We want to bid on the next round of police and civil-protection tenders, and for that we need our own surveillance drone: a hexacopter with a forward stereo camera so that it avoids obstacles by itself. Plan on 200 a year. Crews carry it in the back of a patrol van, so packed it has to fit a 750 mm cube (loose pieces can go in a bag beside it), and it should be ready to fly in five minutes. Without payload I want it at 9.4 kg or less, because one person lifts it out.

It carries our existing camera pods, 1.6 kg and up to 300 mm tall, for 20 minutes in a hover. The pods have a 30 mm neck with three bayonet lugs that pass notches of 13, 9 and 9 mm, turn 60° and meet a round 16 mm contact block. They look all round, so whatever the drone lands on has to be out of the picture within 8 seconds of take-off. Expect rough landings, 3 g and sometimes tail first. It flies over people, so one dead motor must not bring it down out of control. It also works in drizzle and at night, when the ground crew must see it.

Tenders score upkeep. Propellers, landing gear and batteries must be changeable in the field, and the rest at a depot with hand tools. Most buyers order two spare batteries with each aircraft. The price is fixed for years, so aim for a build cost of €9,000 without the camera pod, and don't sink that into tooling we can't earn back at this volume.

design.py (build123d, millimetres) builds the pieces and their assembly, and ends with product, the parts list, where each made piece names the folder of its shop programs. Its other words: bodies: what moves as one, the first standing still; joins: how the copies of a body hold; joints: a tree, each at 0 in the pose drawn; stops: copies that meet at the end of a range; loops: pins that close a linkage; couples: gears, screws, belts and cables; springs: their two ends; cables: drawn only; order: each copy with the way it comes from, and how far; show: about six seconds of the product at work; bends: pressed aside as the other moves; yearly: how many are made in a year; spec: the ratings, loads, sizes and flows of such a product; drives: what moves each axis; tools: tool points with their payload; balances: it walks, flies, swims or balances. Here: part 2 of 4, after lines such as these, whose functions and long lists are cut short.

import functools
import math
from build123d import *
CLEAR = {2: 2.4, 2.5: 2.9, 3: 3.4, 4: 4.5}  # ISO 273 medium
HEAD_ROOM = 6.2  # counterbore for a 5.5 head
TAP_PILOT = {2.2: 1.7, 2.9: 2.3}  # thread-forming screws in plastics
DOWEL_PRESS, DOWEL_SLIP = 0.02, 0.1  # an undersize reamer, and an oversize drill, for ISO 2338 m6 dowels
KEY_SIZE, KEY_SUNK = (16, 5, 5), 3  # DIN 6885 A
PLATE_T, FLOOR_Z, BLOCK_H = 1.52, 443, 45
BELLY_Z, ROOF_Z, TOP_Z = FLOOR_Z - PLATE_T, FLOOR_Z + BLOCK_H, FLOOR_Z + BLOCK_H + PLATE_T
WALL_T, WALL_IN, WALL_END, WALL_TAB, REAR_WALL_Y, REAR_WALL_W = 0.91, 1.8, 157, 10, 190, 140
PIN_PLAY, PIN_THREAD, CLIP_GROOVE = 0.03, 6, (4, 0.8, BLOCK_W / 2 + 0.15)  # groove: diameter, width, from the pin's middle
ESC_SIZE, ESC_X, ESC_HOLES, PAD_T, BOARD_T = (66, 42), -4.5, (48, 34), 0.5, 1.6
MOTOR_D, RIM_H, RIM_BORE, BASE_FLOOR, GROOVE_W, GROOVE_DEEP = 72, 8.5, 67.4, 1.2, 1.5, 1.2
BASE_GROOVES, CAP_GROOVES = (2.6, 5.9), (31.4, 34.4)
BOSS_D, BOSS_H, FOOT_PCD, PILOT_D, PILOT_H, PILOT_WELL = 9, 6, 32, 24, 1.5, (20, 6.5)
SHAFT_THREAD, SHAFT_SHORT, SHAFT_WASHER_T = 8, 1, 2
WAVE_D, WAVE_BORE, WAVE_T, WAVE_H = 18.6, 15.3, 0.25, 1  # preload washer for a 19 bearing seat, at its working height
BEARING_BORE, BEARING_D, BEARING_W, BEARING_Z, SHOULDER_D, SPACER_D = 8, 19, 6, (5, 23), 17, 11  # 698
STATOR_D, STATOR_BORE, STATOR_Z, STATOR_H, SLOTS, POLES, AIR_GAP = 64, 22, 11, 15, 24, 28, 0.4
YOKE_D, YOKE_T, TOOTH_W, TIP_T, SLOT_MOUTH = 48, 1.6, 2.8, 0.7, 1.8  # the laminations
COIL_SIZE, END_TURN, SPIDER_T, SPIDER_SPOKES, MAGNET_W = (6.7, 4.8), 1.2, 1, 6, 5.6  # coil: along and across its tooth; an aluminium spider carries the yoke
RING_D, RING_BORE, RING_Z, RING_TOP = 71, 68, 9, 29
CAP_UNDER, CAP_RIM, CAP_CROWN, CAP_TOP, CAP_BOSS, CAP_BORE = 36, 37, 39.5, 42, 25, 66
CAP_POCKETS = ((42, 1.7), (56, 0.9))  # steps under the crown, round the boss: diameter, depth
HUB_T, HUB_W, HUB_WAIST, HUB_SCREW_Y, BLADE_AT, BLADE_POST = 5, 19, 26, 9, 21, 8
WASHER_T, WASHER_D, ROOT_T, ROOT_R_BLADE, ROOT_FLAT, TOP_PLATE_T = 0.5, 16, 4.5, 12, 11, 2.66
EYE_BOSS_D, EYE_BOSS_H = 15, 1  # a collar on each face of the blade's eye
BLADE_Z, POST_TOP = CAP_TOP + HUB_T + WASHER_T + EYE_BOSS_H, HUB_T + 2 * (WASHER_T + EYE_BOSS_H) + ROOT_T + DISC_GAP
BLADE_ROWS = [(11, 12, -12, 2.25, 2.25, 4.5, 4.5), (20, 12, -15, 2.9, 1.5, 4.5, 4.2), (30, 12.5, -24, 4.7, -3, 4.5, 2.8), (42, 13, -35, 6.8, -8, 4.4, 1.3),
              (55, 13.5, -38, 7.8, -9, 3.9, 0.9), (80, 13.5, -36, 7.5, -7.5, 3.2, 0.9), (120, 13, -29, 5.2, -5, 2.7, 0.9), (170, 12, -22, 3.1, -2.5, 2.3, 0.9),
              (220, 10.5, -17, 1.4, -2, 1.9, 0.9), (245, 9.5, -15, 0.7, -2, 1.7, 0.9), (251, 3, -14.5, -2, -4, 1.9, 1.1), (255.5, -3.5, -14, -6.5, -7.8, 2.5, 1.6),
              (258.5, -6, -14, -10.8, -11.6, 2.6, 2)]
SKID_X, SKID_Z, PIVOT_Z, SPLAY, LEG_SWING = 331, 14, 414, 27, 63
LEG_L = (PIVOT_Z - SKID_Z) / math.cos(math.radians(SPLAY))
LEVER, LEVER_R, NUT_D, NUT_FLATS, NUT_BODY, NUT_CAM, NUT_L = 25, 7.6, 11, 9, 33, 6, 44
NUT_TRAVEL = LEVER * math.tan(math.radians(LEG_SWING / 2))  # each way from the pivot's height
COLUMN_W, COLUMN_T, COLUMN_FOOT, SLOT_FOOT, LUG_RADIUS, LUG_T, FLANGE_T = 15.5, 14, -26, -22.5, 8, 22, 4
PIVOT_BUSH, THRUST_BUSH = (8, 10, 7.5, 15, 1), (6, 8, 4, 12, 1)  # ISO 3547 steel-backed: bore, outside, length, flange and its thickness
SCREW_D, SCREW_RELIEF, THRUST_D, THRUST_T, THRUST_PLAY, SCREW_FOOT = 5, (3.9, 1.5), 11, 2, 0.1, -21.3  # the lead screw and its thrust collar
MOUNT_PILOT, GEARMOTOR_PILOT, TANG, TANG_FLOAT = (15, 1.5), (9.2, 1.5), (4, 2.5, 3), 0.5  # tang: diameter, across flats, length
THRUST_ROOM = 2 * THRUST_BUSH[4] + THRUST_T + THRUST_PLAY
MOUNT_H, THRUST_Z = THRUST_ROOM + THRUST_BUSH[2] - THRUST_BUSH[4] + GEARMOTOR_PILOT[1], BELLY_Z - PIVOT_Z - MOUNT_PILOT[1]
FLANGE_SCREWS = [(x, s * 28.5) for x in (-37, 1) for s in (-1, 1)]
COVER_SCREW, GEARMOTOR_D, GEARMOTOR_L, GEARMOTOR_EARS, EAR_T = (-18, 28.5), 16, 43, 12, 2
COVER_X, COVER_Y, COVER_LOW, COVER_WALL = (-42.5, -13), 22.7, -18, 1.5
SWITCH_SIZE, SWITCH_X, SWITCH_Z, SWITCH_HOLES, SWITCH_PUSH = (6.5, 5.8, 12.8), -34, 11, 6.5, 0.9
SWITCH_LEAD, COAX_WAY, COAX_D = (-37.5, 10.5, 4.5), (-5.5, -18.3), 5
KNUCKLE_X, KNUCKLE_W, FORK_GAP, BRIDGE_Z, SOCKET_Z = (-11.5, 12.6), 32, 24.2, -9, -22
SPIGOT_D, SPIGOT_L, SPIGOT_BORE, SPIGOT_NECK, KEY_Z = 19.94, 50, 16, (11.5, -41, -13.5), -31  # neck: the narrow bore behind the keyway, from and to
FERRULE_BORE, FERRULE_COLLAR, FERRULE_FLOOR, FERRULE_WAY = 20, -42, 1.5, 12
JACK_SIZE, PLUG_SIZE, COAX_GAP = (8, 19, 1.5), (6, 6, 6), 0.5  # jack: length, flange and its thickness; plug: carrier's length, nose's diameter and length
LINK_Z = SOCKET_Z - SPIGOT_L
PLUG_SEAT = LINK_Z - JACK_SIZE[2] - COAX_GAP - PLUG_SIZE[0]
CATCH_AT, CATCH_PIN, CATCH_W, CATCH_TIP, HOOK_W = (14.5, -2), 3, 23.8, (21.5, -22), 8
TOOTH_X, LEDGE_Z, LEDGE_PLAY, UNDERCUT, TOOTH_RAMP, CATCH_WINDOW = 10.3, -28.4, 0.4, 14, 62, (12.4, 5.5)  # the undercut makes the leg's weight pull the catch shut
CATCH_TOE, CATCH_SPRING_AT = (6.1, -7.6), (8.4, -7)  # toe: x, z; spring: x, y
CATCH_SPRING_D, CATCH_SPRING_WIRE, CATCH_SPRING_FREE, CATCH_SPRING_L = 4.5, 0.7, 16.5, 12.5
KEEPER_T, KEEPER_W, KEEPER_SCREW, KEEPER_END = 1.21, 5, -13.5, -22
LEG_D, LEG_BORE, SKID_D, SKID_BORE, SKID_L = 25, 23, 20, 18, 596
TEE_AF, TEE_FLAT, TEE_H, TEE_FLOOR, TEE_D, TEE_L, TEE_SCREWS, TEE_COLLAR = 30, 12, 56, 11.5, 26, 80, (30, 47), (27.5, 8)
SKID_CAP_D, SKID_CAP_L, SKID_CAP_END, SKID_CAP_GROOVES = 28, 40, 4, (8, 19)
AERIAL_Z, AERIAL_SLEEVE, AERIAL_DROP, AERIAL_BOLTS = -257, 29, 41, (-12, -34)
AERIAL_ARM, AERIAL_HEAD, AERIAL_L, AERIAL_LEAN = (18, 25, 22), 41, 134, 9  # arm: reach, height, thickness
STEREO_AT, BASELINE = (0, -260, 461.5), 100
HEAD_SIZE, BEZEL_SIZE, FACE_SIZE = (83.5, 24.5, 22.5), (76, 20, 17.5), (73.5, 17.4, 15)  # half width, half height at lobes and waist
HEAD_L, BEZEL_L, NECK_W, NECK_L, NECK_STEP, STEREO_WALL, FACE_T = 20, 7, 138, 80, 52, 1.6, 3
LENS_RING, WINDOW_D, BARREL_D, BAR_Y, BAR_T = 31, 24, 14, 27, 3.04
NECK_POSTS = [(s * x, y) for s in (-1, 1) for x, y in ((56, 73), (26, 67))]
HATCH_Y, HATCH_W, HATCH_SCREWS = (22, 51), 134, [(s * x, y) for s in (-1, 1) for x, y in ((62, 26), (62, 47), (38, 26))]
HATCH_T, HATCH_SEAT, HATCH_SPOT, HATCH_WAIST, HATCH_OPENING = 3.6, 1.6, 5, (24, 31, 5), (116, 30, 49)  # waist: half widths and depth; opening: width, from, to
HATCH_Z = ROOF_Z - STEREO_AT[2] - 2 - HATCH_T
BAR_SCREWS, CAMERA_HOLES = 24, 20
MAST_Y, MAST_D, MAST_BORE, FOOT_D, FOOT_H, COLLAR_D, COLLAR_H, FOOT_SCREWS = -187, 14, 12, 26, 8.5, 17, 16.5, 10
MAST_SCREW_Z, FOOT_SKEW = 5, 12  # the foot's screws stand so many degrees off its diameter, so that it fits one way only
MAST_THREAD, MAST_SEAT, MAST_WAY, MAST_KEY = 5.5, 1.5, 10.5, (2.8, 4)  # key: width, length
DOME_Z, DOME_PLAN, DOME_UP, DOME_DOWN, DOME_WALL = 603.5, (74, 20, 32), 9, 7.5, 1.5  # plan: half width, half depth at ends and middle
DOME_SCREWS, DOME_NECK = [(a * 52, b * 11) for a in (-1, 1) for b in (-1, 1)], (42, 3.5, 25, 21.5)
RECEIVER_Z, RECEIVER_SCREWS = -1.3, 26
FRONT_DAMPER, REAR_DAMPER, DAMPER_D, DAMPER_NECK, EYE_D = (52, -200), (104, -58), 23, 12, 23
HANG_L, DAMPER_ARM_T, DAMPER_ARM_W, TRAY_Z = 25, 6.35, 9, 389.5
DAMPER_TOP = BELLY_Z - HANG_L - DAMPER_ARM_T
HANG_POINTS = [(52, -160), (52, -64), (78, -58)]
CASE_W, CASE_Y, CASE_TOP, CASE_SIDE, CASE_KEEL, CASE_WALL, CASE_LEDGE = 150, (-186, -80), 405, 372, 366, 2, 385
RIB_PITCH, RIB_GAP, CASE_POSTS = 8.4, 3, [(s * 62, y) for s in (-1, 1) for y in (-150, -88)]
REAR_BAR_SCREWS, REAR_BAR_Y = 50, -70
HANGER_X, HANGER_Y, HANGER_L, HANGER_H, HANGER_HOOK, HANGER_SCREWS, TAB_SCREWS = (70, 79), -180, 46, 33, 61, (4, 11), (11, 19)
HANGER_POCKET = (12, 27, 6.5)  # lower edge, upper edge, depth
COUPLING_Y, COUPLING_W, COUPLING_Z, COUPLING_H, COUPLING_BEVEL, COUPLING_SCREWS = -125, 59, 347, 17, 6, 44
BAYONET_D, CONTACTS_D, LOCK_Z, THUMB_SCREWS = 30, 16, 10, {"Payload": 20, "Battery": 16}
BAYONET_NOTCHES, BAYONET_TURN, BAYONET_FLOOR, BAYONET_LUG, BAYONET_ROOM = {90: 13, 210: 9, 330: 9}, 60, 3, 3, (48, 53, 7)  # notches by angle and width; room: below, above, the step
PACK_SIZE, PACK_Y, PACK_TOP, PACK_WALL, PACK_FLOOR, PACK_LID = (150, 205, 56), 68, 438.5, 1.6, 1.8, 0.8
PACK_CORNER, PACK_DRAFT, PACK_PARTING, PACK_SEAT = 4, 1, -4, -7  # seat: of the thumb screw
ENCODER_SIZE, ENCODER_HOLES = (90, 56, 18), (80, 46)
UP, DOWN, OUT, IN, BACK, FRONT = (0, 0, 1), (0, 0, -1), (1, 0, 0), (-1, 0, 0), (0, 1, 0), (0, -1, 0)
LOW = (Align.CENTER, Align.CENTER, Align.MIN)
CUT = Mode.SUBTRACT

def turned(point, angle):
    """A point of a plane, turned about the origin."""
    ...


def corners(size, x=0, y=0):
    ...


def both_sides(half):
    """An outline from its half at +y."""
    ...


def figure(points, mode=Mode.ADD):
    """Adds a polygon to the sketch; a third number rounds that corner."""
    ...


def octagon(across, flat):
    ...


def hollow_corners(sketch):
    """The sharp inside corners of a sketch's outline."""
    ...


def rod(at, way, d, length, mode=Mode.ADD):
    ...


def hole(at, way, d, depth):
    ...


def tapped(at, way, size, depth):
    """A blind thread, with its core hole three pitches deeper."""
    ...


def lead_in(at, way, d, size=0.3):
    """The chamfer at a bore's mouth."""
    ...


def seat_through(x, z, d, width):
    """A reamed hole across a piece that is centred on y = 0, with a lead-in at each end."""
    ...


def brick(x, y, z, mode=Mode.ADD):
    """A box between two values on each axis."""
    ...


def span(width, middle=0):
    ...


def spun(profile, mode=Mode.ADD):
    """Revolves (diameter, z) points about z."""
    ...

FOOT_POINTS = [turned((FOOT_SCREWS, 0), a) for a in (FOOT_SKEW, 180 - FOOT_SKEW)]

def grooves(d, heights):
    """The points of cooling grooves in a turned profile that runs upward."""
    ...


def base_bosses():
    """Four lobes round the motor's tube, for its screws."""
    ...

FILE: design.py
def make_motor_base():
    """The lower bearing is pressed in and takes the thrust; the upper one slides, on a wave washer that preloads both."""
    low, high, top = BEARING_Z[0] + BEARING_W, BEARING_Z[1] - WAVE_H, BEARING_Z[1] + BEARING_W
    tube, seat, slide = STATOR_BORE - 0.04, BEARING_D - 0.01, BEARING_D + 0.01  # M7 and H7 for the 698 bearings
    with BuildPart() as base:
        spun([(seat + 0.8, -PILOT_H), (PILOT_D - 0.64, -PILOT_H), (PILOT_D - 0.04, 0.3 - PILOT_H), (PILOT_D - 0.04, 0), (MOTOR_D - 1, 0), (MOTOR_D, 0.5), *grooves(MOTOR_D, BASE_GROOVES), (MOTOR_D, RIM_H),
              (RIM_BORE, RIM_H), (RIM_BORE, BASE_FLOOR), (STATOR_BORE + 2, BASE_FLOOR), (STATOR_BORE + 2, STATOR_Z), (tube, STATOR_Z), (tube, top - 0.4), (tube - 0.8, top),
              (slide + 0.8, top), (slide, top - 0.4), (slide, high), (SHOULDER_D, high), (SHOULDER_D, low), (seat, low), (seat, 0.4 - PILOT_H)])
        add(base_bosses())
        with BuildSketch():
            with PolarLocations(FOOT_PCD / 2, 4, 45):
                Circle(2)
            for a in (0, 60, 120, 240, 300):  # air to the windings
                SlotArc(Edge.make_circle((FOOT_PCD + BOSS_D + RIM_BORE) / 4, start_angle=a - 14, end_angle=a + 14), 9)
            with Locations((-MOTOR_D / 2, 0)):
                RectangleRounded(26, 13, 3.3)  # the phase wires leave here
        extrude(amount=RIM_H, mode=CUT)
    return base.part


def turned_cap():
    spigot = RING_BORE - 0.04
    with BuildPart() as cap:
        spun([(CAP_BORE, RING_TOP - 1.4), (spigot - 0.6, RING_TOP - 1.4), (spigot, RING_TOP - 1.1), (spigot, RING_TOP), (MOTOR_D, RING_TOP), *grooves(MOTOR_D, CAP_GROOVES), (MOTOR_D, CAP_RIM - 0.5), (MOTOR_D - 1, CAP_RIM),
              (CAP_BOSS, CAP_CROWN), (CAP_BOSS, CAP_TOP), (BEARING_BORE + 0.8, CAP_TOP), (BEARING_BORE, CAP_TOP - 0.4), (BEARING_BORE, CAP_UNDER), (CAP_BORE, CAP_UNDER)])
    return cap.part


def make_motor_cap():
    """The boss takes the thrust into the shaft; the crown carries only the magnet ring and its torque."""
    with BuildPart() as cap:
        add(turned_cap())
        for d, depth in CAP_POCKETS:
            with BuildSketch(Plane.XY.offset(CAP_UNDER)):
                Circle(d / 2)
                Circle(CAP_BOSS / 2, mode=CUT)
            extrude(amount=depth, mode=CUT)
        for s in (-1, 1):
            hole((0, s * HUB_SCREW_Y, CAP_TOP), DOWN, 3, CAP_TOP - CAP_UNDER)
    return cap.part


def make_motor_shaft():
    """Its head centres the blade hub; it is pressed into the cap and slides into the bearings."""
    end, head, seat = BEARING_Z[0] + SHAFT_SHORT, SPACER_D - 0.04, BEARING_BORE - 0.01  # g6 for the 698 bearings
    with BuildPart() as shaft:
        spun([(0, end), (seat - 0.8, end), (seat, end + 0.4), (seat, CAP_UNDER - 0.8), (BEARING_BORE + 0.03, CAP_UNDER - 0.5), (BEARING_BORE + 0.03, CAP_TOP),
              (head, CAP_TOP), (head, CAP_TOP + 2.6), (head - 0.8, CAP_TOP + 3), (0, CAP_TOP + 3)])
        tapped((0, 0, end), UP, 4, SHAFT_THREAD)
    return shaft.part


def make_wave_washer():
    wave = (WAVE_H - WAVE_T) / 2
    rim = lambda d: Edge.make_spline([(*turned((d / 2, 0), a), wave + wave * math.cos(math.radians(3 * a))) for a in range(0, 360, 10)], periodic=True)
    with BuildPart() as washer:
        extrude(Face.make_surface_from_curves(rim(WAVE_BORE), rim(WAVE_D)), amount=WAVE_T, dir=UP)
    return washer.part


def make_stator():
    """12.5 cm3 of laminations (93 g), 6.7 cm3 of copper (59 g) and a spider of 4.4 cm3 (12 g)."""
    yoke, tip = YOKE_D / 2, STATOR_D / 2
    with BuildPart() as stator:
        with BuildSketch(Plane.XY.offset(STATOR_Z)):
            Circle(tip)
            Circle(tip - TIP_T, mode=CUT)
            with PolarLocations(tip, SLOTS, 180 / SLOTS):
                Rectangle(4 * TIP_T, SLOT_MOUTH, mode=CUT)
            with PolarLocations((yoke + tip - TIP_T) / 2, SLOTS):
                Rectangle(tip - yoke, TOOTH_W)
            Circle(yoke)
            Circle(yoke - YOKE_T - SPIDER_T, mode=CUT)
            with PolarLocations(0, SPIDER_SPOKES // 2, angular_range=180):
                Rectangle(YOKE_D - YOKE_T, 1.5 * SPIDER_T)
            Circle(STATOR_BORE / 2 + SPIDER_T)
            Circle(STATOR_BORE / 2, mode=CUT)
        extrude(amount=STATOR_H)
        with BuildSketch(Plane.XY.offset(STATOR_Z - END_TURN)):
            with PolarLocations((yoke + tip - TIP_T) / 2, SLOTS):
                Rectangle(*COIL_SIZE)
        extrude(amount=STATOR_H + 2 * END_TURN)
    return stator.part


def make_magnet_ring():
    """6.6 cm3 of steel (51 g) and 3.8 cm3 of magnets (28 g)."""
    inner = STATOR_D + 2 * AIR_GAP
    with BuildPart() as rotor:
        with BuildSketch(Plane.XY.offset(STATOR_Z)):
            Circle(RING_BORE / 2)
            Circle(inner / 2, mode=CUT)
            with PolarLocations(inner / 2, POLES):
                Rectangle(8, math.pi * (inner + RING_BORE) / 2 / POLES - MAGNET_W, mode=CUT)
        extrude(amount=STATOR_H)
        spun([(RING_BORE, RING_Z), (RING_D, RING_Z), (RING_D, RING_TOP), (RING_BORE, RING_TOP)])
    return rotor.part


def make_blade_hub():
    """The top plate is bolted hard onto its posts; a disc spring on each post gives the blade its friction."""
    with BuildPart() as hub:
        with BuildSketch() as plan:
            SlotCenterToCenter(2 * BLADE_AT, HUB_W)
            Circle(HUB_WAIST / 2)
            fillet(hollow_corners(plan), 6)
            Circle(SPACER_D / 2, mode=CUT)
        extrude(amount=HUB_T)
        for s in (-1, 1):
            rod((s * BLADE_AT, 0, 0), UP, BLADE_POST - 0.05, POST_TOP)
            hole((s * BLADE_AT, 0, 0), UP, 4, POST_TOP)
            hole((0, s * HUB_SCREW_Y, 0), UP, CLEAR[3], HUB_T)
    return hub.part


def make_hub_plate():
    with BuildPart() as plate:
        with BuildSketch():
            SlotCenterToCenter(2 * BLADE_AT, HUB_W)
            with GridLocations(2 * BLADE_AT, 0, 2, 1):
                Circle(CLEAR[4] / 2, mode=CUT)
            Circle(2.5, mode=CUT)
            for s in (-1, 1):
                figure([(s * 6.5, 5, 1.2), (s * 6.5, -5, 1.2), (s * 13, -4, 1.2), (s * 13, 4, 1.2)], CUT)
                with Locations((0, s * (HUB_SCREW_Y + 1))):
                    SlotCenterToCenter(2, HEAD_ROOM, rotation=90, mode=CUT)  # the hub's screws pass here, so a propeller is balanced and changed whole
        extrude(amount=TOP_PLATE_T)
    return plate.part


def blade_stations():
    """BLADE_ROWS and two more between each pair, on curves that never overshoot."""
    rows = BLADE_ROWS
    rates = [[(v - u) / (b[0] - a[0]) for u, v in zip(a, b)] for a, b in zip(rows, rows[1:])]
    slopes = [[1] + [0] * 6, *([2 * p * q / (p + q) if p * q > 0 else 0 for p, q in zip(a, b)] for a, b in zip(rates, rates[1:])), rates[-1]]
    between = lambda k, t, h: [(1 + 2 * t) * (1 - t) ** 2 * a + t * (1 - t) ** 2 * h * p + t * t * (3 - 2 * t) * b + t * t * (t - 1) * h * q for a, b, p, q in zip(rows[k], rows[k + 1], slopes[k], slopes[k + 1])]
    return [between(k, t, rows[k + 1][0] - rows[k][0]) for k in range(len(rows) - 1) for t in (0, 1 / 3, 2 / 3)] + [rows[-1]]


def blade_line(row, face, hand):
    """The top (1), middle (0) or underside (-1) of a cambered section, from the leading edge back."""
    x, y0, y1, z0, z1, thick, land = row
    camber = 0.045 * (y0 - y1) * (1 - land / thick)
    shares = ((0, 0), (0.12, 0.75), (0.33, 1), (0.65, 0.68), (1, 0))
    return [Vector(x, hand * (y0 + (y1 - y0) * t), z0 + (z1 - z0) * t + camber * 4 * t * (1 - t) + face * (land + (thick - land) * full) / 2) for t, full in shares]


def blade_curve(points):
    return Edge.make_spline(points, parameters=[0, 0.12, 0.33, 0.65, 1])


def blade_root():
    """The flat eye, with a collar on each face."""
    with BuildPart() as root:
        with BuildSketch():
            Circle(ROOT_R_BLADE)
            with Locations((ROOT_FLAT / 2, 0)):
                Rectangle(ROOT_FLAT, 2 * ROOT_R_BLADE)
        extrude(amount=ROOT_T)
        spun([(0, -EYE_BOSS_H), (EYE_BOSS_D - 1, -EYE_BOSS_H), (EYE_BOSS_D, 0), (EYE_BOSS_D, ROOT_T), (EYE_BOSS_D - 1, ROOT_T + EYE_BOSS_H), (0, ROOT_T + EYE_BOSS_H)])
        hole((0, 0, -EYE_BOSS_H), UP, BLADE_POST + 0.2, ROOT_T + 2 * EYE_BOSS_H)
    return root.part


@functools.cache
def make_blade(hand=1):
    """About its post; hand 1 turns anticlockwise. 22 x 7.4 inch, with a turned-down tip."""
    sections = []
    for row in blade_stations():
        top, under = blade_line(row, 1, hand), blade_line(row, -1, hand)
        sections.append(Face(Wire([blade_curve(top), Edge.make_line(top[-1], under[-1]), blade_curve(under), Edge.make_line(under[0], top[0])])))
    with BuildPart() as blade:
        loft(sections)
        add(blade_root())
    return blade.part


# ---------------------------------------------------------------- retract and leg

def make_retract_bracket():
    """About the leg's pivot. Its slot guides the barrel nut and its toe stops the lowered leg; a landing hangs the lead screw by its collar on the bush in its top."""
    top, (inner, outer) = BELLY_Z - PIVOT_Z, span(COLUMN_W, -LEVER)
    toe = [turned((KNUCKLE_X[0], z), SPLAY) for z in (-15, -20.5)]
    with BuildPart() as bracket:
        with BuildSketch(Plane.XZ):
            knee = turned((LUG_RADIUS, 0), 60)
            figure([(inner - 4, top), (inner - 4, top - FLANGE_T), (inner, top - FLANGE_T, 3.3), (inner, COLUMN_FOOT, 3), (toe[1][0] - 1, COLUMN_FOOT), toe[1], toe[0], (outer, toe[0][1], 3.3), (outer, -LUG_RADIUS, 3.3), (0, -LUG_RADIUS), (0, 0), knee, (outer + 3, 17, 6), (outer + 3, top)])
            Circle(LUG_RADIUS)
            with Locations((-LEVER, 0)):
                SlotOverall(-2 * SLOT_FOOT, NUT_FLATS + 0.1, rotation=90, mode=CUT)
        extrude(amount=COLUMN_T / 2, both=True)
        rod((0, LUG_T / 2, 0), FRONT, 2 * LUG_RADIUS, LUG_T)
        with BuildSketch(Plane.XY.offset(top)):
            (x0, y), (x1, _) = FLANGE_SCREWS[1], FLANGE_SCREWS[3]
            figure(both_sides([(x0 - 5, y + 5, 5), (x1 + 5, y + 5, 5), (x1 + 5, y - 6, 3), (outer + 3, y - 12, 6)]))
            with Locations(*FLANGE_SCREWS):
                Circle(CLEAR[4] / 2, mode=CUT)
            for s in (-1, 1):
                with Locations((COVER_SCREW[0], s * COVER_SCREW[1]), (-LEVER, s * GEARMOTOR_EARS)):
                    Circle(1.5, mode=CUT)
            with Locations(SWITCH_LEAD[:2]):
                Circle(SWITCH_LEAD[2] / 2, mode=CUT)
        extrude(amount=-FLANGE_T)
        seat_through(0, 0, PIVOT_BUSH[1], LUG_T)
        hole((-LEVER, 0, top), DOWN, *MOUNT_PILOT)
        hole((-LEVER, 0, top), DOWN, THRUST_BUSH[1], top)
        lead_in((-LEVER, 0, THRUST_Z), DOWN, THRUST_BUSH[1], 0.5)
    return bracket.part


def make_motor_mount():
    """Centres the gear motor on the bracket and holds the upper thrust bush; z = 0 is the floor of the bracket's recess."""
    (pilot, deep), (boss, boss_h) = MOUNT_PILOT, GEARMOTOR_PILOT
    with BuildPart() as mount:
        with BuildSketch(Plane.XY.offset(deep)) as plan:
            Circle(GEARMOTOR_D / 2)
            SlotCenterToCenter(2 * GEARMOTOR_EARS, 7, rotation=90)
            fillet(hollow_corners(plan), 3.3)
            with GridLocations(0, 2 * GEARMOTOR_EARS, 1, 2):
                Circle(CLEAR[3] / 2, mode=CUT)
        extrude(amount=MOUNT_H - deep)
        rod((0, 0, 0.2), UP, pilot - 0.05, deep - 0.2)
        hole((0, 0, 0), UP, THRUST_BUSH[3] + 0.5, THRUST_ROOM)
        hole((0, 0, 0), UP, THRUST_BUSH[1], MOUNT_H)
        lead_in((0, 0, THRUST_ROOM), UP, THRUST_BUSH[1], 0.5)
        hole((0, 0, MOUNT_H), DOWN, boss, boss_h)
    return mount.part


def turned_screw():
    journal, seat, (neck, relief) = THRUST_BUSH[0] - PIN_PLAY, THRUST_BUSH[4], SCREW_RELIEF
    foot, low, top = SCREW_FOOT - THRUST_Z, seat - THRUST_BUSH[2], MOUNT_H - GEARMOTOR_PILOT[1] - TANG_FLOAT
    with BuildPart() as shaft:
        spun([(0, foot), (SCREW_D - 1, foot), (SCREW_D, foot + 0.5), (SCREW_D, low - relief), (neck, low - relief), (neck, low), (SCREW_D, low), (journal, low + 0.5), (journal, seat),
              (THRUST_D, seat), (THRUST_D, seat + THRUST_T), (journal, seat + THRUST_T), (journal, top - 0.3), (journal - 0.6, top), (0, top)])
    return shaft.part


def make_lead_screw():
    """Its collar runs between two flanged bushes, which take the thrust both ways; the gear motor's tang floats in its slot and gives torque only.
    The thread locks itself, so it is also the lock of the lowered leg."""
    with BuildPart() as shaft:
        add(turned_screw())
        brick(span(TANG[1] + 0.2), span(THRUST_D), (MOUNT_H - GEARMOTOR_PILOT[1] - TANG[2] - TANG_FLOAT, MOUNT_H), CUT)
    return shaft.part


def turned_nut():
    end = [(NUT_D, NUT_BODY / 2 - 0.5), (NUT_D - 1, NUT_BODY / 2), (NUT_CAM, NUT_BODY / 2), (NUT_CAM, NUT_L / 2 - 0.5), (NUT_CAM - 1, NUT_L / 2), (0, NUT_L / 2)]
    with BuildPart() as nut:
        spun([*end, *[(d, -z) for d, z in reversed(end)]])
    return nut.part


def make_barrel_nut():
    """Its flats slide in the bracket, its round drives the knuckle's levers, and a thin end works the limit switches."""
    with BuildPart() as nut:
        add(turned_nut())
        brick(span(NUT_FLATS), span(2 * NUT_D), span(NUT_L), Mode.INTERSECT)
        hole((0, NUT_D, 0), FRONT, SCREW_D, 2 * NUT_D)
    return nut.part


def make_knuckle():
    """The leg's top: a fork with two slotted levers, and the keyed spigot that the leg's ferrule slides on."""
    half, (inner, outer), aim = KNUCKLE_W / 2, KNUCKLE_X, 180 - LEG_SWING / 2 - SPLAY
    far, (neck, neck_from, neck_to) = math.hypot(LEVER, NUT_TRAVEL) + 0.4, SPIGOT_NECK
    with BuildPart() as knuckle:
        with BuildSketch(Plane.XZ) as side:
            figure([(inner, SOCKET_Z), (outer, SOCKET_Z), (CATCH_AT[0] + 4.5, CATCH_AT[1] + 1, 4), (CATCH_AT[0], 5, 4), (inner, LUG_RADIUS + 2)])
            with Locations(turned((far / 2, 0), aim)):
                SlotCenterToCenter(far, 2 * LEVER_R, rotation=aim)
            fillet(hollow_corners(side), 4.1)
            with Locations(turned(((far + LEVER - 0.4) / 2, 0), aim)):
                SlotCenterToCenter(far - LEVER + 0.4, NUT_D + 0.1, rotation=aim, mode=CUT)
        extrude(amount=half, both=True)
        seat_through(0, 0, PIVOT_BUSH[0], KNUCKLE_W)
        brick((-50, 50), span(FORK_GAP), (BRIDGE_Z, 50), CUT)
        brick((outer, 50), span(FORK_GAP), (SOCKET_Z, 0), CUT)
        spun([(0, SOCKET_Z), (SPIGOT_D, SOCKET_Z), (SPIGOT_D, LINK_Z + 0.8), (SPIGOT_D - 1.6, LINK_Z), (0, LINK_Z)])
        hole((0, 0, LINK_Z), UP, SPIGOT_BORE, neck_from - LINK_Z)
        hole((0, 0, LINK_Z), UP, neck, neck_to - LINK_Z)
        with BuildSketch(Plane.YZ.offset(KEY_SUNK - SPIGOT_D / 2)):
            with Locations((0, KEY_Z)):
                SlotOverall(KEY_SIZE[0], KEY_SIZE[1] - DOWEL_PRESS, rotation=90)  # P9 for the parallel key
        extrude(amount=-KEY_SUNK, mode=CUT)
        seat_through(*CATCH_AT, CATCH_PIN - DOWEL_PRESS, KNUCKLE_W)
        hole((*CATCH_SPRING_AT, CATCH_TOE[1]), DOWN, CATCH_SPRING_D + 0.3, CATCH_SPRING_L)
        for s in (-1, 1):
            tapped((0, s * half, KEEPER_SCREW), (0, -s, 0), 3, PIN_THREAD)
        hole((COAX_WAY[0], half, COAX_WAY[1]), FRONT, COAX_D, half)  # the antenna's lead turns into the leg here
    return knuckle.part


def make_pivot_pin(grinding_stock=0):
    with BuildPart() as pin:
        d, half = PIVOT_BUSH[0] - PIN_PLAY, KNUCKLE_W / 2
        end = [(d + 2 * grinding_stock, half - 0.5 - grinding_stock), (d - 1, half), (0, half)]
        spun([*end, *[(across, -z) for across, z in reversed(end)]])
        for s in (-1, 1):
            tapped((0, 0, s * half), (0, 0, -s), 3, PIN_THREAD)
    return pin.part


def make_pin_keeper():
    """Holds the pivot pin in the knuckle, and makes it turn in the bushes."""
    with BuildPart() as keeper:
        with BuildSketch() as plan:
            with Locations((0, KEEPER_END / 2)):
                RectangleRounded(KEEPER_W, -KEEPER_END, 1)
            with Locations((0, KEEPER_SCREW)):
                Circle(3.8)
            Circle(PIVOT_BUSH[0] / 2 + 1)
            fillet(hollow_corners(plan), 1)
            with Locations((0, 0), (0, KEEPER_SCREW)):
                Circle(CLEAR[3] / 2, mode=CUT)
        extrude(amount=KEEPER_T)
    return keeper.part


def make_leg_key():
    with BuildPart() as key:
        with BuildSketch():
            SlotOverall(*KEY_SIZE[:2])
        extrude(amount=KEY_SIZE[2])
    return key.part


def turned_ferrule():
    sleeve, foot = LEG_BORE - 0.15, PLUG_SEAT - FERRULE_FLOOR
    with BuildPart() as ferrule:
        spun([(FERRULE_BORE + 0.8, SOCKET_Z), (LEG_D - 1, SOCKET_Z), (LEG_D, SOCKET_Z - 0.5), (LEG_D, FERRULE_COLLAR), (sleeve, FERRULE_COLLAR), (sleeve, foot + 0.5), (sleeve - 1, foot),
              (FERRULE_WAY, foot), (FERRULE_WAY, PLUG_SEAT), (FERRULE_BORE, PLUG_SEAT), (FERRULE_BORE, SOCKET_Z - 0.4)])
    return ferrule.part


def make_leg_ferrule():
    """Bonded into the leg's tube. Its one slot takes the key, so the leg goes on one way only; the catch hooks into the window opposite."""
    with BuildPart() as ferrule:
        add(turned_ferrule())
        with BuildSketch(Plane.YZ):
            with Locations((0, SOCKET_Z)):
                SlotOverall(2 * (SOCKET_Z - KEY_Z) + KEY_SIZE[0] + 1, KEY_SIZE[1] + 0.1, rotation=90)
        extrude(amount=-LEG_D, mode=CUT)
        with BuildSketch(Plane(Pos(LEG_D / 2, 0, LEDGE_Z) * Rot(0, UNDERCUT, 0) * Plane.YZ.location)):
            with Locations((0, -CATCH_WINDOW[1] / 2)):
                RectangleRounded(*CATCH_WINDOW, 2.1)
        extrude(amount=6, both=True, mode=CUT)
    return ferrule.part


def make_aerial_jack():
    length, flange, t = JACK_SIZE
    d, nose, deep = SPIGOT_BORE - 0.1, PLUG_SIZE[1] + 0.2, PLUG_SIZE[2] - t
    with BuildPart() as jack:
        spun([(nose + 2, -t), (flange, -t), (flange, 0), (d, 0), (d, length), (0, length), (0, deep), (nose, deep), (nose, 1 - t)])
    return jack.part


def make_aerial_plug():
    (length, nose, reach), d = PLUG_SIZE, FERRULE_BORE - 0.1
    with BuildPart() as plug:
        spun([(0, 0), (d, 0), (d, length), (nose, length), (nose, length + reach - 0.5), (nose - 1, length + reach), (0, length + reach)])
    return plug.part


def make_leg_catch():
    """A spring under its toe shuts it, the leg's ferrule pushes it aside by its ramp, and a finger lifts its lever."""
    (x, z), (tip_x, tip_z), (toe_x, toe_z), back = CATCH_AT, CATCH_TIP, CATCH_TOE, KNUCKLE_X[1]
    ledge = lambda at: (at, LEDGE_Z - LEDGE_PLAY + (LEG_D / 2 - at) * math.tan(math.radians(UNDERCUT)))
    nose = ledge(TOOTH_X)[1] - 0.7
    foot = nose - (back + 0.4 - TOOTH_X) * math.tan(math.radians(TOOTH_RAMP))
    with BuildPart() as catch:
        with BuildSketch(Plane.XZ) as side:
            figure([(back, z + 7.5, 1), (back, z + 1), (x - 5, z), (toe_x, toe_z + 1.4), (toe_x, toe_z), (back, toe_z), ledge(back), ledge(TOOTH_X), (TOOTH_X, nose), (back + 0.4, foot), (back + 2.6, foot),
                    (back + 2.6, z - 3, 1.25), (tip_x - 1, tip_z, 0.7), (tip_x + 0.8, tip_z + 0.6, 0.7), (x + 3.2, z), (back + 2.8, z + 7.5, 1)])
            with Locations(CATCH_AT):
                Circle(3.2)
            fillet([v for v in hollow_corners(side) if v.Y > z - 5], 1.25)
            with Locations(CATCH_AT):
                Circle(CATCH_PIN / 2 + 0.05, mode=CUT)
        extrude(amount=CATCH_W / 2, both=True)
        for s in (-1, 1):
            brick((0, 30), (s * HOOK_W / 2, s * CATCH_W), (foot, toe_z), CUT)
    return catch.part


def make_catch_spring():
    return ring(CATCH_SPRING_D - 2 * CATCH_SPRING_WIRE, CATCH_SPRING_D, CATCH_SPRING_L)

def make_retract_cover():
    (x0, x1), top, w = COVER_X, BELLY_Z - PIVOT_Z - FLANGE_T, COVER_WALL
    with BuildPart() as cover:
        with BuildSketch(Plane.XZ):
            figure([(x0, top), (x0, COVER_LOW + 5), (x0 + 5, COVER_LOW), (x1 - 6, COVER_LOW), (x1, COVER_LOW + 14), (x1, top)])
        extrude(amount=COVER_Y + w, both=True)
        brick((x0 + w, 0), span(2 * COVER_Y), (COVER_LOW, top), CUT)
        for s in (-1, 1):
            brick(span(9, COVER_SCREW[0]), (s * COVER_Y, s * (COVER_SCREW[1] + 4.5)), (top - 2.5, top))
            hole((COVER_SCREW[0], s * COVER_SCREW[1], top), DOWN, CLEAR[3], 3)
        for z in switch_screws():
            hole((SWITCH_X, COVER_Y, z), BACK, CLEAR[2], w)
    return cover.part


def switch_screws():
    return [a * SWITCH_Z + b * SWITCH_HOLES / 2 for a in (-1, 1) for b in (-1, 1)]


def make_leg_tube():
    with BuildPart() as tube:
        spun([(LEG_BORE, FERRULE_COLLAR), (LEG_D, FERRULE_COLLAR), (LEG_D, TEE_FLOOR - LEG_L), (LEG_BORE, TEE_FLOOR - LEG_L)])
        for z in TEE_SCREWS:
            hole((0, 0, z - LEG_L), OUT, 3, LEG_D)
        for z in AERIAL_BOLTS:
            hole((0, LEG_D, AERIAL_Z + z), FRONT, CLEAR[3], 2 * LEG_D)
        hole((0, 0, AERIAL_Z - 6), IN, 5, LEG_D)
    return tube.part


def make_tee_joint():
    half = TEE_AF / 2
    with BuildPart() as tee:
        with BuildSketch(Plane.XZ):
            Circle(TEE_D / 2 + 0.5)
            figure([(-TEE_D / 2 - 0.5, 0), (TEE_D / 2 + 0.5, 0), (half, TEE_D / 2), (half, TEE_H), (-half, TEE_H), (-half, TEE_D / 2)])
        extrude(amount=half, both=True)
        with BuildSketch(Plane.XY.offset(TEE_D / 2 + 1)):
            Rectangle(TEE_AF, TEE_AF)
            figure(octagon(TEE_AF, TEE_FLAT), CUT)
        extrude(amount=TEE_H, mode=CUT)
        rod((0, -TEE_L / 2, 0), BACK, TEE_D, TEE_L)
        for s in (-1, 1):
            rod((0, s * TEE_L / 2, 0), (0, -s, 0), *TEE_COLLAR)
        hole((0, -TEE_L / 2, 0), BACK, SKID_D + 0.3, TEE_L)
        hole((0, 0, TEE_FLOOR), UP, LEG_D + 0.3, TEE_H)
        lead_in((0, 0, TEE_H), DOWN, LEG_D + 0.3, 0.6)
        for s in (-1, 1):
            lead_in((0, s * TEE_L / 2, 0), (0, -s, 0), SKID_D + 0.3, 0.8)
        with BuildSketch(Plane.XY.offset(TEE_FLOOR)):  # a post inside the leg tube takes the screws' thread
            Circle(LEG_BORE / 2 - 0.2)
            with Locations((half + 1.5, 0)):
                Rectangle(TEE_AF, 6, mode=Mode.INTERSECT)
        extrude(amount=TEE_SCREWS[1] + 4 - TEE_FLOOR)
        for z in TEE_SCREWS:
            hole((0, 0, z), OUT, TAP_PILOT[2.9], TEE_AF)
            hole((LEG_BORE / 2, 0, z), OUT, CLEAR[3], TEE_AF)
    return tee.part


def make_skid_cap():
    """Stretched over the skid's end; the aircraft stands on four."""
    d, deep = SKID_CAP_D, SKID_CAP_END - SKID_CAP_L
    with BuildPart() as cap:
        ribs = [p for z in SKID_CAP_GROOVES for p in ((d, deep + z - 1.5), (d - 2.4, deep + z - 0.8), (d - 2.4, deep + z + 0.8), (d, deep + z + 1.5))]
        spun([(0, 0), (SKID_D - 0.8, 0), (SKID_D - 0.8, deep + 1), (SKID_D + 1, deep), (d, deep, 1.5), *ribs, (d, SKID_CAP_END, 2.5), (0, SKID_CAP_END)])
    return cap.part


def make_aerial_clamp():
    """About the point of the leg's axis at its level top."""
    reach, high, thick = AERIAL_ARM
    leg = Plane(Rot(0, -SPLAY, 0))
    with BuildPart() as clamp:
        with BuildSketch(leg.offset(-AERIAL_DROP)):
            Circle(AERIAL_SLEEVE / 2)
        extrude(amount=AERIAL_DROP + 10)
        brick((-reach, 0), span(thick), (-high, 0))
        with BuildSketch(Plane.XZ):
            figure([(0, 0), (0, -high), (high * math.tan(math.radians(SPLAY)), -high)])
        extrude(amount=thick / 2, both=True)
        split(bisect_by=Plane.XY, keep=Keep.BOTTOM)
        brick((-reach - 8, -reach), span(10), (-8, -2))  # tongue for the antenna
        with BuildSketch(leg.offset(-AERIAL_DROP - 10)):
            Circle(LEG_D / 2 + 0.15)
        extrude(amount=AERIAL_DROP + 30, mode=CUT)
        for z in AERIAL_BOLTS:
            x, z = turned((0, z), SPLAY)
            hole((x, AERIAL_SLEEVE, z), FRONT, CLEAR[3], 2 * AERIAL_SLEEVE)
            for s in (-1, 1):
                hole((x, s * (AERIAL_SLEEVE / 2 - 0.4), z), (0, s, 0), 7, 2)
        hole((-reach - 4, 0, 0), DOWN, TAP_PILOT[2.9], 8)
        hole((0, 0, -12.5), IN, 5, reach)
    return clamp.part


def make_leg_aerial():
    reach, high, thick = AERIAL_ARM
    with BuildPart() as aerial:
        with BuildSketch(Plane.XZ):
            figure([(-reach, 0), (-AERIAL_HEAD, 0, 1), (-AERIAL_HEAD + AERIAL_LEAN * high / AERIAL_L, -high), (-reach, -high)])
        extrude(amount=thick / 2, both=True)
        for z, width, depth in ((-high, 15.5, thick), (-AERIAL_L, 13.5, 12)):
            with BuildSketch(Plane.XY.offset(z)):
                with Locations((-AERIAL_HEAD - AERIAL_LEAN * z / AERIAL_L + width / 2, 0)):
                    RectangleRounded(width, depth, 1.5)
        loft()
        rod((-AERIAL_HEAD + 1, 0, -4), IN, 7, 4.5)
        brick((-reach - 8.3, -reach), span(10.6), (-8.3, -2), CUT)
        hole((-reach - 4, 0, 0), DOWN, CLEAR[3], 10)
    return aerial.part


# ---------------------------------------------------------------- stereo camera and satellite antenna

def goggles(size, y, drop=0, grow=0):
    """The stereo head's outline: two lobes with round ends and a waist."""
    x, lobe, waist = (v + grow for v in size)
    end = x - 0.42 * lobe
    with BuildSketch(Plane.XZ.offset(-y)) as outline:
        with BuildLine():
            Polyline(*[(a, b - drop) for a, b in ((-end, lobe), (-38, lobe), (-24, waist), (24, waist), (38, lobe), (end, lobe))])
            Polyline(*[(a, -b - drop) for a, b in ((-end, lobe), (-38, lobe), (-24, waist), (24, waist), (38, lobe), (end, lobe))])
            for s in (-1, 1):
                ThreePointArc((s * end, lobe - drop), (s * x, -drop), (s * end, -lobe - drop))
        make_face()
        fillet([v for v in outline.vertices() if abs(v.X) > 40], 0.25 * lobe)
    return outline.sketch


def hatch_plan(grow=0):
    (front, back), half, (near, far, waist) = (HATCH_Y[0] - grow, HATCH_Y[1] + grow), HATCH_W / 2 + grow, HATCH_WAIST
    right = [(near, front + waist), (far, front), (half, front, 1.5), (half, back, 1.5)]
    with BuildSketch() as plan:
        figure([*right, *[(-p[0], *p[1:]) for p in reversed(right)]])
    return plan.sketch


def make_stereo_housing():
    low, high, w = FLOOR_Z - STEREO_AT[2], ROOF_Z - STEREO_AT[2], STEREO_WALL
    with BuildPart() as housing:
        loft([goggles(BEZEL_SIZE, 0), goggles(HEAD_SIZE, BEZEL_L, 1)], ruled=True)
        extrude(goggles(HEAD_SIZE, BEZEL_L, 1), amount=HEAD_L - BEZEL_L, dir=BACK)
        brick(span(NECK_W), (HEAD_L, NECK_STEP), (low, high - 2))
        brick(span(NECK_W), (NECK_STEP, NECK_L), (low, high))
        brick(span(50), (BEZEL_L, HEAD_L), (-HEAD_SIZE[1] - 3, -HEAD_SIZE[2] + 0.5))  # chin
        extrude(goggles(FACE_SIZE, 0, grow=0.2), amount=FACE_T + 1, dir=BACK, mode=CUT)
        extrude(goggles(FACE_SIZE, 0, grow=-1), amount=HEAD_L - w, dir=BACK, mode=CUT)
        extrude(goggles(HEAD_SIZE, BEZEL_L + 1, 1, -w), amount=HEAD_L - BEZEL_L - 1 - w, dir=BACK, mode=CUT)
        brick(span(NECK_W - 2 * w), (HEAD_L - w, HEAD_L + 1), (low + w, FACE_SIZE[1]), CUT)
        brick(span(NECK_W - 2 * w), (HEAD_L + 1, NECK_L), (low + w, HATCH_Z - w), CUT)
        brick(span(NECK_W - 2 * w), (NECK_STEP + w, NECK_L), (0, high - 5), CUT)
        brick(span(40), (NECK_STEP + 8, NECK_L), (0, high), CUT)  # the mast's screws and lead
        extrude(Pos(0, 0, HATCH_Z) * hatch_plan(0.3), amount=HATCH_T, dir=UP, mode=CUT)
        brick(span(HATCH_OPENING[0]), HATCH_OPENING[1:], (0, high), CUT)
        for x, y in HATCH_SCREWS:
            rod((x, y, HATCH_Z), DOWN, 6, 5.4)
            hole((x, y, HATCH_Z), DOWN, TAP_PILOT[2.2], 5.4)
        for x, y in NECK_POSTS:
            rod((x, y, low), UP, 7, BLOCK_H)
            hole((x, y, low), UP, TAP_PILOT[2.9], BLOCK_H)
        for s in (-1, 1):
            brick(span(8, s * BAR_SCREWS), (BAR_Y + BAR_T, BAR_Y + BAR_T + 8), (low, 4))
            hole((s * BAR_SCREWS, BAR_Y, 0), BACK, TAP_PILOT[2.9], 12)
    return housing.part


def make_stereo_hatch():
    with BuildPart() as hatch:
        extrude(hatch_plan(), amount=HATCH_T, dir=UP)
        brick(span(HATCH_OPENING[0]), HATCH_OPENING[1:], (0, HATCH_T - STEREO_WALL), CUT)
        for x, y in HATCH_SCREWS:
            hole((x, y, 0), UP, CLEAR[2], HATCH_T)
            hole((x, y, HATCH_SEAT), UP, HATCH_SPOT, HATCH_T)
    return hatch.part


def make_stereo_face():
    with BuildPart() as face:
        extrude(goggles(FACE_SIZE, 1), amount=FACE_T, dir=BACK)
        for s in (-1, 1):
            with Locations(Plane((s * BASELINE / 2, 1, 0), z_dir=BACK)):
                Cone(LENS_RING / 2, WINDOW_D / 2 + 1, 1, align=LOW, mode=CUT)
            hole((s * BASELINE / 2, 1, 0), BACK, WINDOW_D + 0.2, 2)
            hole((s * BASELINE / 2, 1, 0), BACK, WINDOW_D - 3, FACE_T)
    return face.part


def make_camera_bar():
    with BuildPart() as bar:
        with BuildSketch():
            RectangleRounded(BASELINE + 28, 26, 3)
            for s in (-1, 1):
                with Locations(*corners((CAMERA_HOLES, CAMERA_HOLES - 2), s * BASELINE / 2)):
                    Circle(CLEAR[2.5] / 2, mode=CUT)
                with Locations((s * BASELINE / 2, 0)):
                    Circle(6, mode=CUT)
                with Locations((s * BAR_SCREWS, 0)):
                    Circle(CLEAR[3] / 2, mode=CUT)
            RectangleRounded(34, 16, 4, mode=CUT)
        extrude(amount=BAR_T)
    return bar.part


def make_camera():
    with BuildPart() as camera:
        Box(26, 24, 8, align=LOW)
        spun([(0, 8), (BARREL_D, 8), (BARREL_D, 17), (WINDOW_D - 4, 17), (WINDOW_D - 4, 22.5), (WINDOW_D - 7, 22.5), (7, 21), (6, 22), (0, 22.5)])
        for x, y in corners((CAMERA_HOLES, CAMERA_HOLES - 2)):
            hole((x, y, 0), UP, 2.5, 6)
    return camera.part


def make_mast_foot():
    with BuildPart() as foot:
        spun([(MAST_WAY, 0), (FOOT_D, 0), (FOOT_D, FOOT_H - 1.5), (FOOT_D - 3, FOOT_H), (COLLAR_D, FOOT_H), (COLLAR_D, COLLAR_H - 0.5), (COLLAR_D - 1, COLLAR_H), (MAST_D + 0.1, COLLAR_H), (MAST_D + 0.1, MAST_SEAT), (MAST_WAY, MAST_SEAT)])
        for x, y in FOOT_POINTS:
            tapped((x, y, 0), UP, 3, MAST_THREAD)
        hole((0, 0, MAST_SCREW_Z), FRONT, 3, FOOT_D)
    return foot.part


def make_mast():
    """It clocks the compass: the foot's screw passes its hole and presses on the liner, and the dome's key stands in its notch."""
    with BuildPart() as mast:
        add(ring(MAST_BORE, MAST_D, MAST_L))
        hole((0, 0, MAST_SCREW_Z - MAST_SEAT), FRONT, 3.1, MAST_D)
        brick(span(MAST_KEY[0] + 0.2), (-MAST_D, 0), (MAST_L - MAST_KEY[1] - 0.2, MAST_L), CUT)
    return mast.part


def dome_plan(z, shrink):
    x, ends, middle = (v - shrink for v in DOME_PLAN)
    with BuildSketch(Plane.XY.offset(z)) as plan:
        r = 10 - shrink / 2
        figure([(0, middle, 30), (-x, ends, r), (-x, -ends, r), (0, -middle, 30), (x, -ends, r), (x, ends, r)])
    return plan.sketch


def make_dome_top():
    with BuildPart() as top:
        for w, mode in ((0, Mode.ADD), (DOME_WALL, CUT)):
            loft([dome_plan(0, w), dome_plan(DOME_UP - 4.5 - w / 2, 1.5 + w), dome_plan(DOME_UP - 2 - w, 4 + w), dome_plan(DOME_UP - w, 14)], ruled=True, mode=mode)
        for x, y in DOME_SCREWS:
            rod((x, y, 0), UP, 5.5, DOME_UP - 2)
            hole((x, y, 0), UP, TAP_PILOT[2.2], 6)
    return top.part


def make_dome_bottom():
    plate, step, cone, deep = DOME_NECK
    with BuildPart() as bottom:
        loft([dome_plan(0, 0), dome_plan(-2, 0.5), dome_plan(-DOME_DOWN, 7)], ruled=True)
        spun([(0, -DOME_DOWN), (plate, -DOME_DOWN), (plate - 3, -DOME_DOWN - step), (cone, -DOME_DOWN - step), (COLLAR_D, -deep), (0, -deep)])
        loft([dome_plan(0, DOME_WALL + 0.4), dome_plan(DOME_WALL - DOME_DOWN, 7.5)], ruled=True, mode=CUT)
        hole((0, 0, -deep), UP, MAST_D + 0.2, deep - DOME_DOWN - 1)
        hole((0, 0, -deep), UP, MAST_WAY, deep)
        brick(span(MAST_KEY[0]), (-MAST_D / 2 - 0.5, -MAST_BORE / 2), (-DOME_DOWN - 1 - MAST_KEY[1], -DOME_DOWN))
        for x, y in DOME_SCREWS:
            rod((x, y, 0), DOWN, 8, DOME_DOWN - 1)
            hole((x, y, 0), DOWN, CLEAR[2], DOME_DOWN)
            hole((x, y, -2), DOWN, 5, DOME_DOWN)
        for s in (-1, 1):
            rod((s * RECEIVER_SCREWS, 0, RECEIVER_Z), DOWN, 6, RECEIVER_Z + DOME_DOWN - DOME_WALL)
            hole((s * RECEIVER_SCREWS, 0, RECEIVER_Z), DOWN, TAP_PILOT[2.2], 5.2)
    return bottom.part


def make_gnss_receiver():
    with BuildPart() as receiver:
        Box(60, 32, BOARD_T, align=LOW)
        Box(25, 25, 8, align=LOW)  # ceramic patch
        for s in (-1, 1):
            hole((s * RECEIVER_SCREWS, 0, 0), UP, CLEAR[2], BOARD_T)
    return receiver.part


# ---------------------------------------------------------------- payload carrier and battery

def make_damper_arm():
    elbow = (FRONT_DAMPER[0], REAR_DAMPER[1])
    with BuildPart() as arm:
        with BuildSketch() as plan:
            w = DAMPER_ARM_W / 2
            figure([(elbow[0] - w, FRONT_DAMPER[1]), (elbow[0] - w, elbow[1] + w, 6), (REAR_DAMPER[0], elbow[1] + w), (REAR_DAMPER[0], elbow[1] - w), (elbow[0] + w, elbow[1] - w, 8), (elbow[0] + w, FRONT_DAMPER[1])])
            with Locations(FRONT_DAMPER, REAR_DAMPER):
                Circle(EYE_D / 2)
            fillet(hollow_corners(plan), 6)
            with Locations(FRONT_DAMPER, REAR_DAMPER):
                Circle(DAMPER_NECK / 2, mode=CUT)
            with Locations(*HANG_POINTS):
                Circle(CLEAR[3] / 2, mode=CUT)
        extrude(amount=DAMPER_ARM_T)
    return arm.part


def make_damper():
    """A hollow rubber ball with a neck and a button at each end; z = 0 is the underside of the damper tab or bar."""
    low, high = PLATE_T, DAMPER_TOP - TRAY_Z
    top = high + DAMPER_ARM_T
    with BuildPart() as damper:
        spun([(4, -6), (9, -6), (18, -1.5), (18, 0), (DAMPER_NECK, 0), (DAMPER_NECK, low), (17, low), (DAMPER_D, low + 4, 5), (DAMPER_D, high - 4, 5), (17, high), (DAMPER_NECK, high), (DAMPER_NECK, top), (18, top), (18, top + 1.5),
              (13, top + 2.5), (4, top + 2.5), (4, high - 3), (DAMPER_D - 9, high - 6), (DAMPER_D - 9, low + 6), (4, low + 3)])
    return damper.part


def make_drop_pin():
    top = DAMPER_TOP + DAMPER_ARM_T + 2.5 - TRAY_Z
    with BuildPart() as pin:
        spun([(0, -12), (2, -12), (5, -9.8), (5, -9), (3.6, -9), (3.6, top), (14, top), (14, top + 1.2), (0, top + 1.2)])
    return pin.part


def make_damper_tab():
    (x, y), (inner, outer) = FRONT_DAMPER, HANGER_X
    with BuildPart() as tab:
        with BuildSketch():
            figure([(x - 11, y - 11, 10), (x + 8, y - 11), (outer, HANGER_Y - HANGER_L / 2, 1.5), (outer, CASE_Y[0] - 1, 1.5), (x - 11, CASE_Y[0] - 1, 10)])
            with Locations(FRONT_DAMPER):
                Circle(DAMPER_NECK / 2, mode=CUT)
            with Locations(*[((inner + outer) / 2, HANGER_Y - at) for at in TAB_SCREWS]):
                Circle(CLEAR[3] / 2, mode=CUT)
        extrude(amount=PLATE_T)
    return tab.part


def make_damper_bar():
    (x, y), near = REAR_DAMPER, CASE_Y[1] + 1
    with BuildPart() as bar:
        with BuildSketch():
            half = [(REAR_BAR_SCREWS + 12, near, 4), (x + 11.5, y - 11.5, 10), (x + 11.5, y + 11.5, 10), (x - 11.5, y + 11.5, 10), (REAR_BAR_SCREWS + 12, y - 2, 10)]
            figure([*half, *[(-p[0], *p[1:]) for p in reversed(half)]])
            for s in (-1, 1):
                with Locations((s * x, y)):
                    Circle(DAMPER_NECK / 2, mode=CUT)
                with Locations((s * REAR_BAR_SCREWS, REAR_BAR_Y)):
                    Circle(CLEAR[3] / 2, mode=CUT)
        extrude(amount=PLATE_T)
    return bar.part


def make_hanger():
    """Carries the case on a front damper, and guards the rubber from the side."""
    inner, outer = HANGER_X
    with BuildPart() as hanger:
        with BuildSketch(Plane.XZ):
            figure([(inner, 0), (outer, 0), (outer, HANGER_H - 2), (outer - 2, HANGER_H), (HANGER_HOOK, HANGER_H), (HANGER_HOOK, HANGER_H - 1.5), (inner, HANGER_H - 8, 4.1)])
        extrude(amount=HANGER_L / 2, both=True)
        with BuildSketch(Plane.YZ.offset(outer)):
            with Locations((0, sum(HANGER_POCKET[:2]) / 2)):
                RectangleRounded(HANGER_L - 6, HANGER_POCKET[1] - HANGER_POCKET[0], 3.3)
        extrude(amount=-HANGER_POCKET[2], mode=CUT)
        for z in HANGER_SCREWS:
            hole((inner, 0, z), OUT, CLEAR[3], outer - inner)
            hole((inner + 2.5, 0, z), OUT, HEAD_ROOM, outer - inner)
        for y in (*TAB_SCREWS, *[-at for at in TAB_SCREWS]):
            tapped(((inner + outer) / 2, y, 0), UP, 3, 6)
    return hanger.part


def case_section(inset=0, depth=None):
    half, side, keel = CASE_W / 2 - inset, CASE_SIDE + inset - CASE_TOP, CASE_KEEL + inset - CASE_TOP
    with BuildSketch(Plane.XZ.offset(-CASE_Y[0] - inset)) as section:
        figure([(-half, 0), (-half, side, 12 - inset), (-30, keel, 60), (30, keel, 60), (half, side, 12 - inset), (half, 0)])
    return section.sketch


def make_carrier_case():
    """The ribbed case under the nose: video encoder inside, gimbal coupling below. z = 0 is its rim."""
    (front, back), w, ledge = CASE_Y, CASE_WALL, CASE_LEDGE - CASE_TOP
    keel, shelf, recess = CASE_KEEL - CASE_TOP, TRAY_Z - CASE_TOP, HANGER_Y + HANGER_L / 2 + 1
    ribs = [RIB_PITCH * i for i in range(-7, 8)]
    with BuildPart() as case:
        extrude(case_section(), amount=back - front, dir=BACK)
        with BuildPart(mode=CUT):  # grooves down the front and along the belly
            extrude(case_section(), amount=back - front, dir=BACK)
            extrude(case_section(1.4), amount=back - front, dir=BACK, mode=CUT)
            with BuildSketch(Plane.XY.offset(-2)):
                with Locations(*[(x, front) for x in ribs]):
                    Rectangle(RIB_GAP, 2 * (back - front - 8))
            extrude(amount=keel - 2, mode=Mode.INTERSECT)
        with BuildPart(mode=CUT):
            extrude(case_section(w + 0.8), amount=back - front - 2 * w - 0.8, dir=BACK)
            for s in (-1, 1):
                brick((s * (HANGER_X[0] - w), s * CASE_W), (front, recess + w), (ledge - w, 0), CUT)
                brick((s * (HANGER_X[0] - 9), s * CASE_W), (front, HANGER_Y + 4), (ledge - w, 0), CUT)
        with BuildSketch(Plane.XZ.offset(-front)):
            with Locations(*[(x, -12) for x in ribs[3:-3]]):
                SlotOverall(20, RIB_GAP - 0.6, rotation=90)  # cooling air
        extrude(amount=-4, mode=CUT)
        brick(span(COUPLING_W + 4), span(COUPLING_W + 4, COUPLING_Y), (COUPLING_Z + COUPLING_H - CASE_TOP, keel + 2.8))
        seat = COUPLING_Z + BAYONET_FLOOR + BAYONET_LUG + 0.2 - CASE_TOP  # a ring in the coupling centres the gimbal's neck and seats its lugs from above
        rod((0, COUPLING_Y, seat), UP, BAYONET_D + 8, keel - seat)
        hole((0, COUPLING_Y, seat), UP, BAYONET_D + 0.2, COUPLING_Z + COUPLING_H - CASE_TOP - seat)
        lead_in((0, COUPLING_Y, seat), UP, BAYONET_D + 0.2, 0.8)
        hole((0, COUPLING_Y, COUPLING_Z + LOCK_Z - CASE_TOP), BACK, CLEAR[4], BAYONET_D)
        hole((0, COUPLING_Y, keel - 5), UP, CONTACTS_D + 0.3, 10)
        for x, y in corners((COUPLING_SCREWS, COUPLING_SCREWS), y=COUPLING_Y):
            hole((x, y, keel - 5), UP, CLEAR[3], 10)
        for x, y in CASE_POSTS:
            rod((x, y, 0), DOWN, 7, CASE_TOP - CASE_SIDE - 1.5)
            hole((x, y, 0), DOWN, TAP_PILOT[2.9], 10)
        for s in (-1, 1):
            brick((s * HANGER_X[0], s * CASE_W), (front, recess), (ledge, 0), CUT)
            for z in HANGER_SCREWS:
                hole((s * HANGER_X[0], HANGER_Y, shelf + PLATE_T + z), (-s, 0, 0), TAP_PILOT[2.9], 9)
            brick(span(10, s * REAR_BAR_SCREWS), (back, REAR_BAR_Y + 5), (shelf - 12, shelf))
            hole((s * REAR_BAR_SCREWS, REAR_BAR_Y, shelf), DOWN, TAP_PILOT[2.9], 12)
    return case.part


def make_carrier_lid():
    """Also the encoder's heat sink."""
    (front, back), half, recess = CASE_Y, CASE_W / 2, HANGER_Y + HANGER_L / 2 + 1
    with BuildPart() as lid:
        with BuildSketch():
            right = [(HANGER_X[0] - 0.5, front, 2), (HANGER_X[0] - 0.5, recess, 1), (half, recess, 2), (half, back, 2)]
            figure([*right, *[(-p[0], *p[1:]) for p in reversed(right)]])
            with Locations(*CASE_POSTS, *corners(ENCODER_HOLES, y=COUPLING_Y), (19, front + 7), (-19, front + 7)):
                Circle(CLEAR[3] / 2, mode=CUT)
            with Locations((0, front + 8)):
                SlotOverall(24, 7, mode=CUT)
        extrude(amount=WALL_T)
    return lid.part


def make_payload_socket():
    with BuildPart() as socket:
        with BuildSketch():
            RectangleRounded(46, 11, 3)
        extrude(amount=7)
        for s in (-1, 1):
            hole((s * 19, 0, 0), UP, 3, 7)
        with BuildSketch(Plane.XZ.offset(5.5)):
            with Locations(*[(x, 3.5) for x in (-9, -1.5, 8)]):
                RectangleRounded(6, 4, 1.2)
        extrude(amount=-3, mode=CUT)
    return socket.part


def make_payload_coupling():
    """The gimbal's three lugs, one of them wider, pass the notches one way only and turn a sixth on the floor, up to the stop;
    a thumb screw then stands before the hole in its neck."""
    (first, wide), (second, narrow), _ = BAYONET_NOTCHES.items()
    low_room, high_room, step = BAYONET_ROOM
    with BuildPart() as coupling:
        with BuildSketch():
            RectangleRounded(COUPLING_W, COUPLING_W, 10)
        extrude(amount=COUPLING_H)
        chamfer(coupling.edges().group_by(Axis.Z)[0], COUPLING_BEVEL)
        with BuildSketch(Plane.XY.offset(step)) as upper:
            Circle(high_room / 2)
            figure([(-COUPLING_W, low_room / 2 + 0.5), (COUPLING_W, low_room / 2 + 0.5), (0, COUPLING_W)], CUT)  # leaves the thumb screw its thread
            fillet(upper.vertices().group_by(Axis.Y)[-1], 3.3)
        extrude(amount=COUPLING_H, mode=CUT)
        hole((0, 0, BAYONET_FLOOR + BAYONET_LUG), UP, low_room, step)
        with BuildSketch(Plane.XY.offset(BAYONET_FLOOR)) as room:
            Circle(low_room / 2)
            flanks = [[turned((r, y), angle) for r in (BAYONET_D / 2, COUPLING_W)] for angle, y in ((first + BAYONET_TURN, wide / 2 - 0.2), (second, -narrow / 2))]
            figure([*flanks[0], *reversed(flanks[1])], CUT)  # the stop; its back keeps the gimbal from turning the wrong way
            fillet([v for v in room.vertices() if math.hypot(v.X, v.Y) > low_room / 2 - 0.1 and v.X < 0], 3.3)
        extrude(amount=BAYONET_LUG, mode=CUT)
        with BuildSketch():
            Circle(BAYONET_D / 2 + 0.1)
            for angle, width in BAYONET_NOTCHES.items():
                with Locations(turned((BAYONET_D / 2, 0), angle)):
                    RectangleRounded(10, width, 3.3, rotation=angle)
        extrude(amount=BAYONET_FLOOR, mode=CUT)
        for x, y in corners((COUPLING_SCREWS, COUPLING_SCREWS)):
            tapped((x, y, COUPLING_H), DOWN, 3, 6.5)
        hole((0, 0, LOCK_Z), BACK, 4, COUPLING_W)
    return coupling.part


def battery_room():
    (width, length, high), w = PACK_SIZE, PACK_WALL
    with BuildPart() as room:
        with BuildSketch(Plane.XY.offset(-w)):
            RectangleRounded(width - 2 * w, length - 2 * w, PACK_CORNER - w)
        extrude(amount=w + PACK_FLOOR - high, taper=PACK_DRAFT)
        fillet(room.edges().group_by(Axis.Z)[0], w / 2)
    return room.part
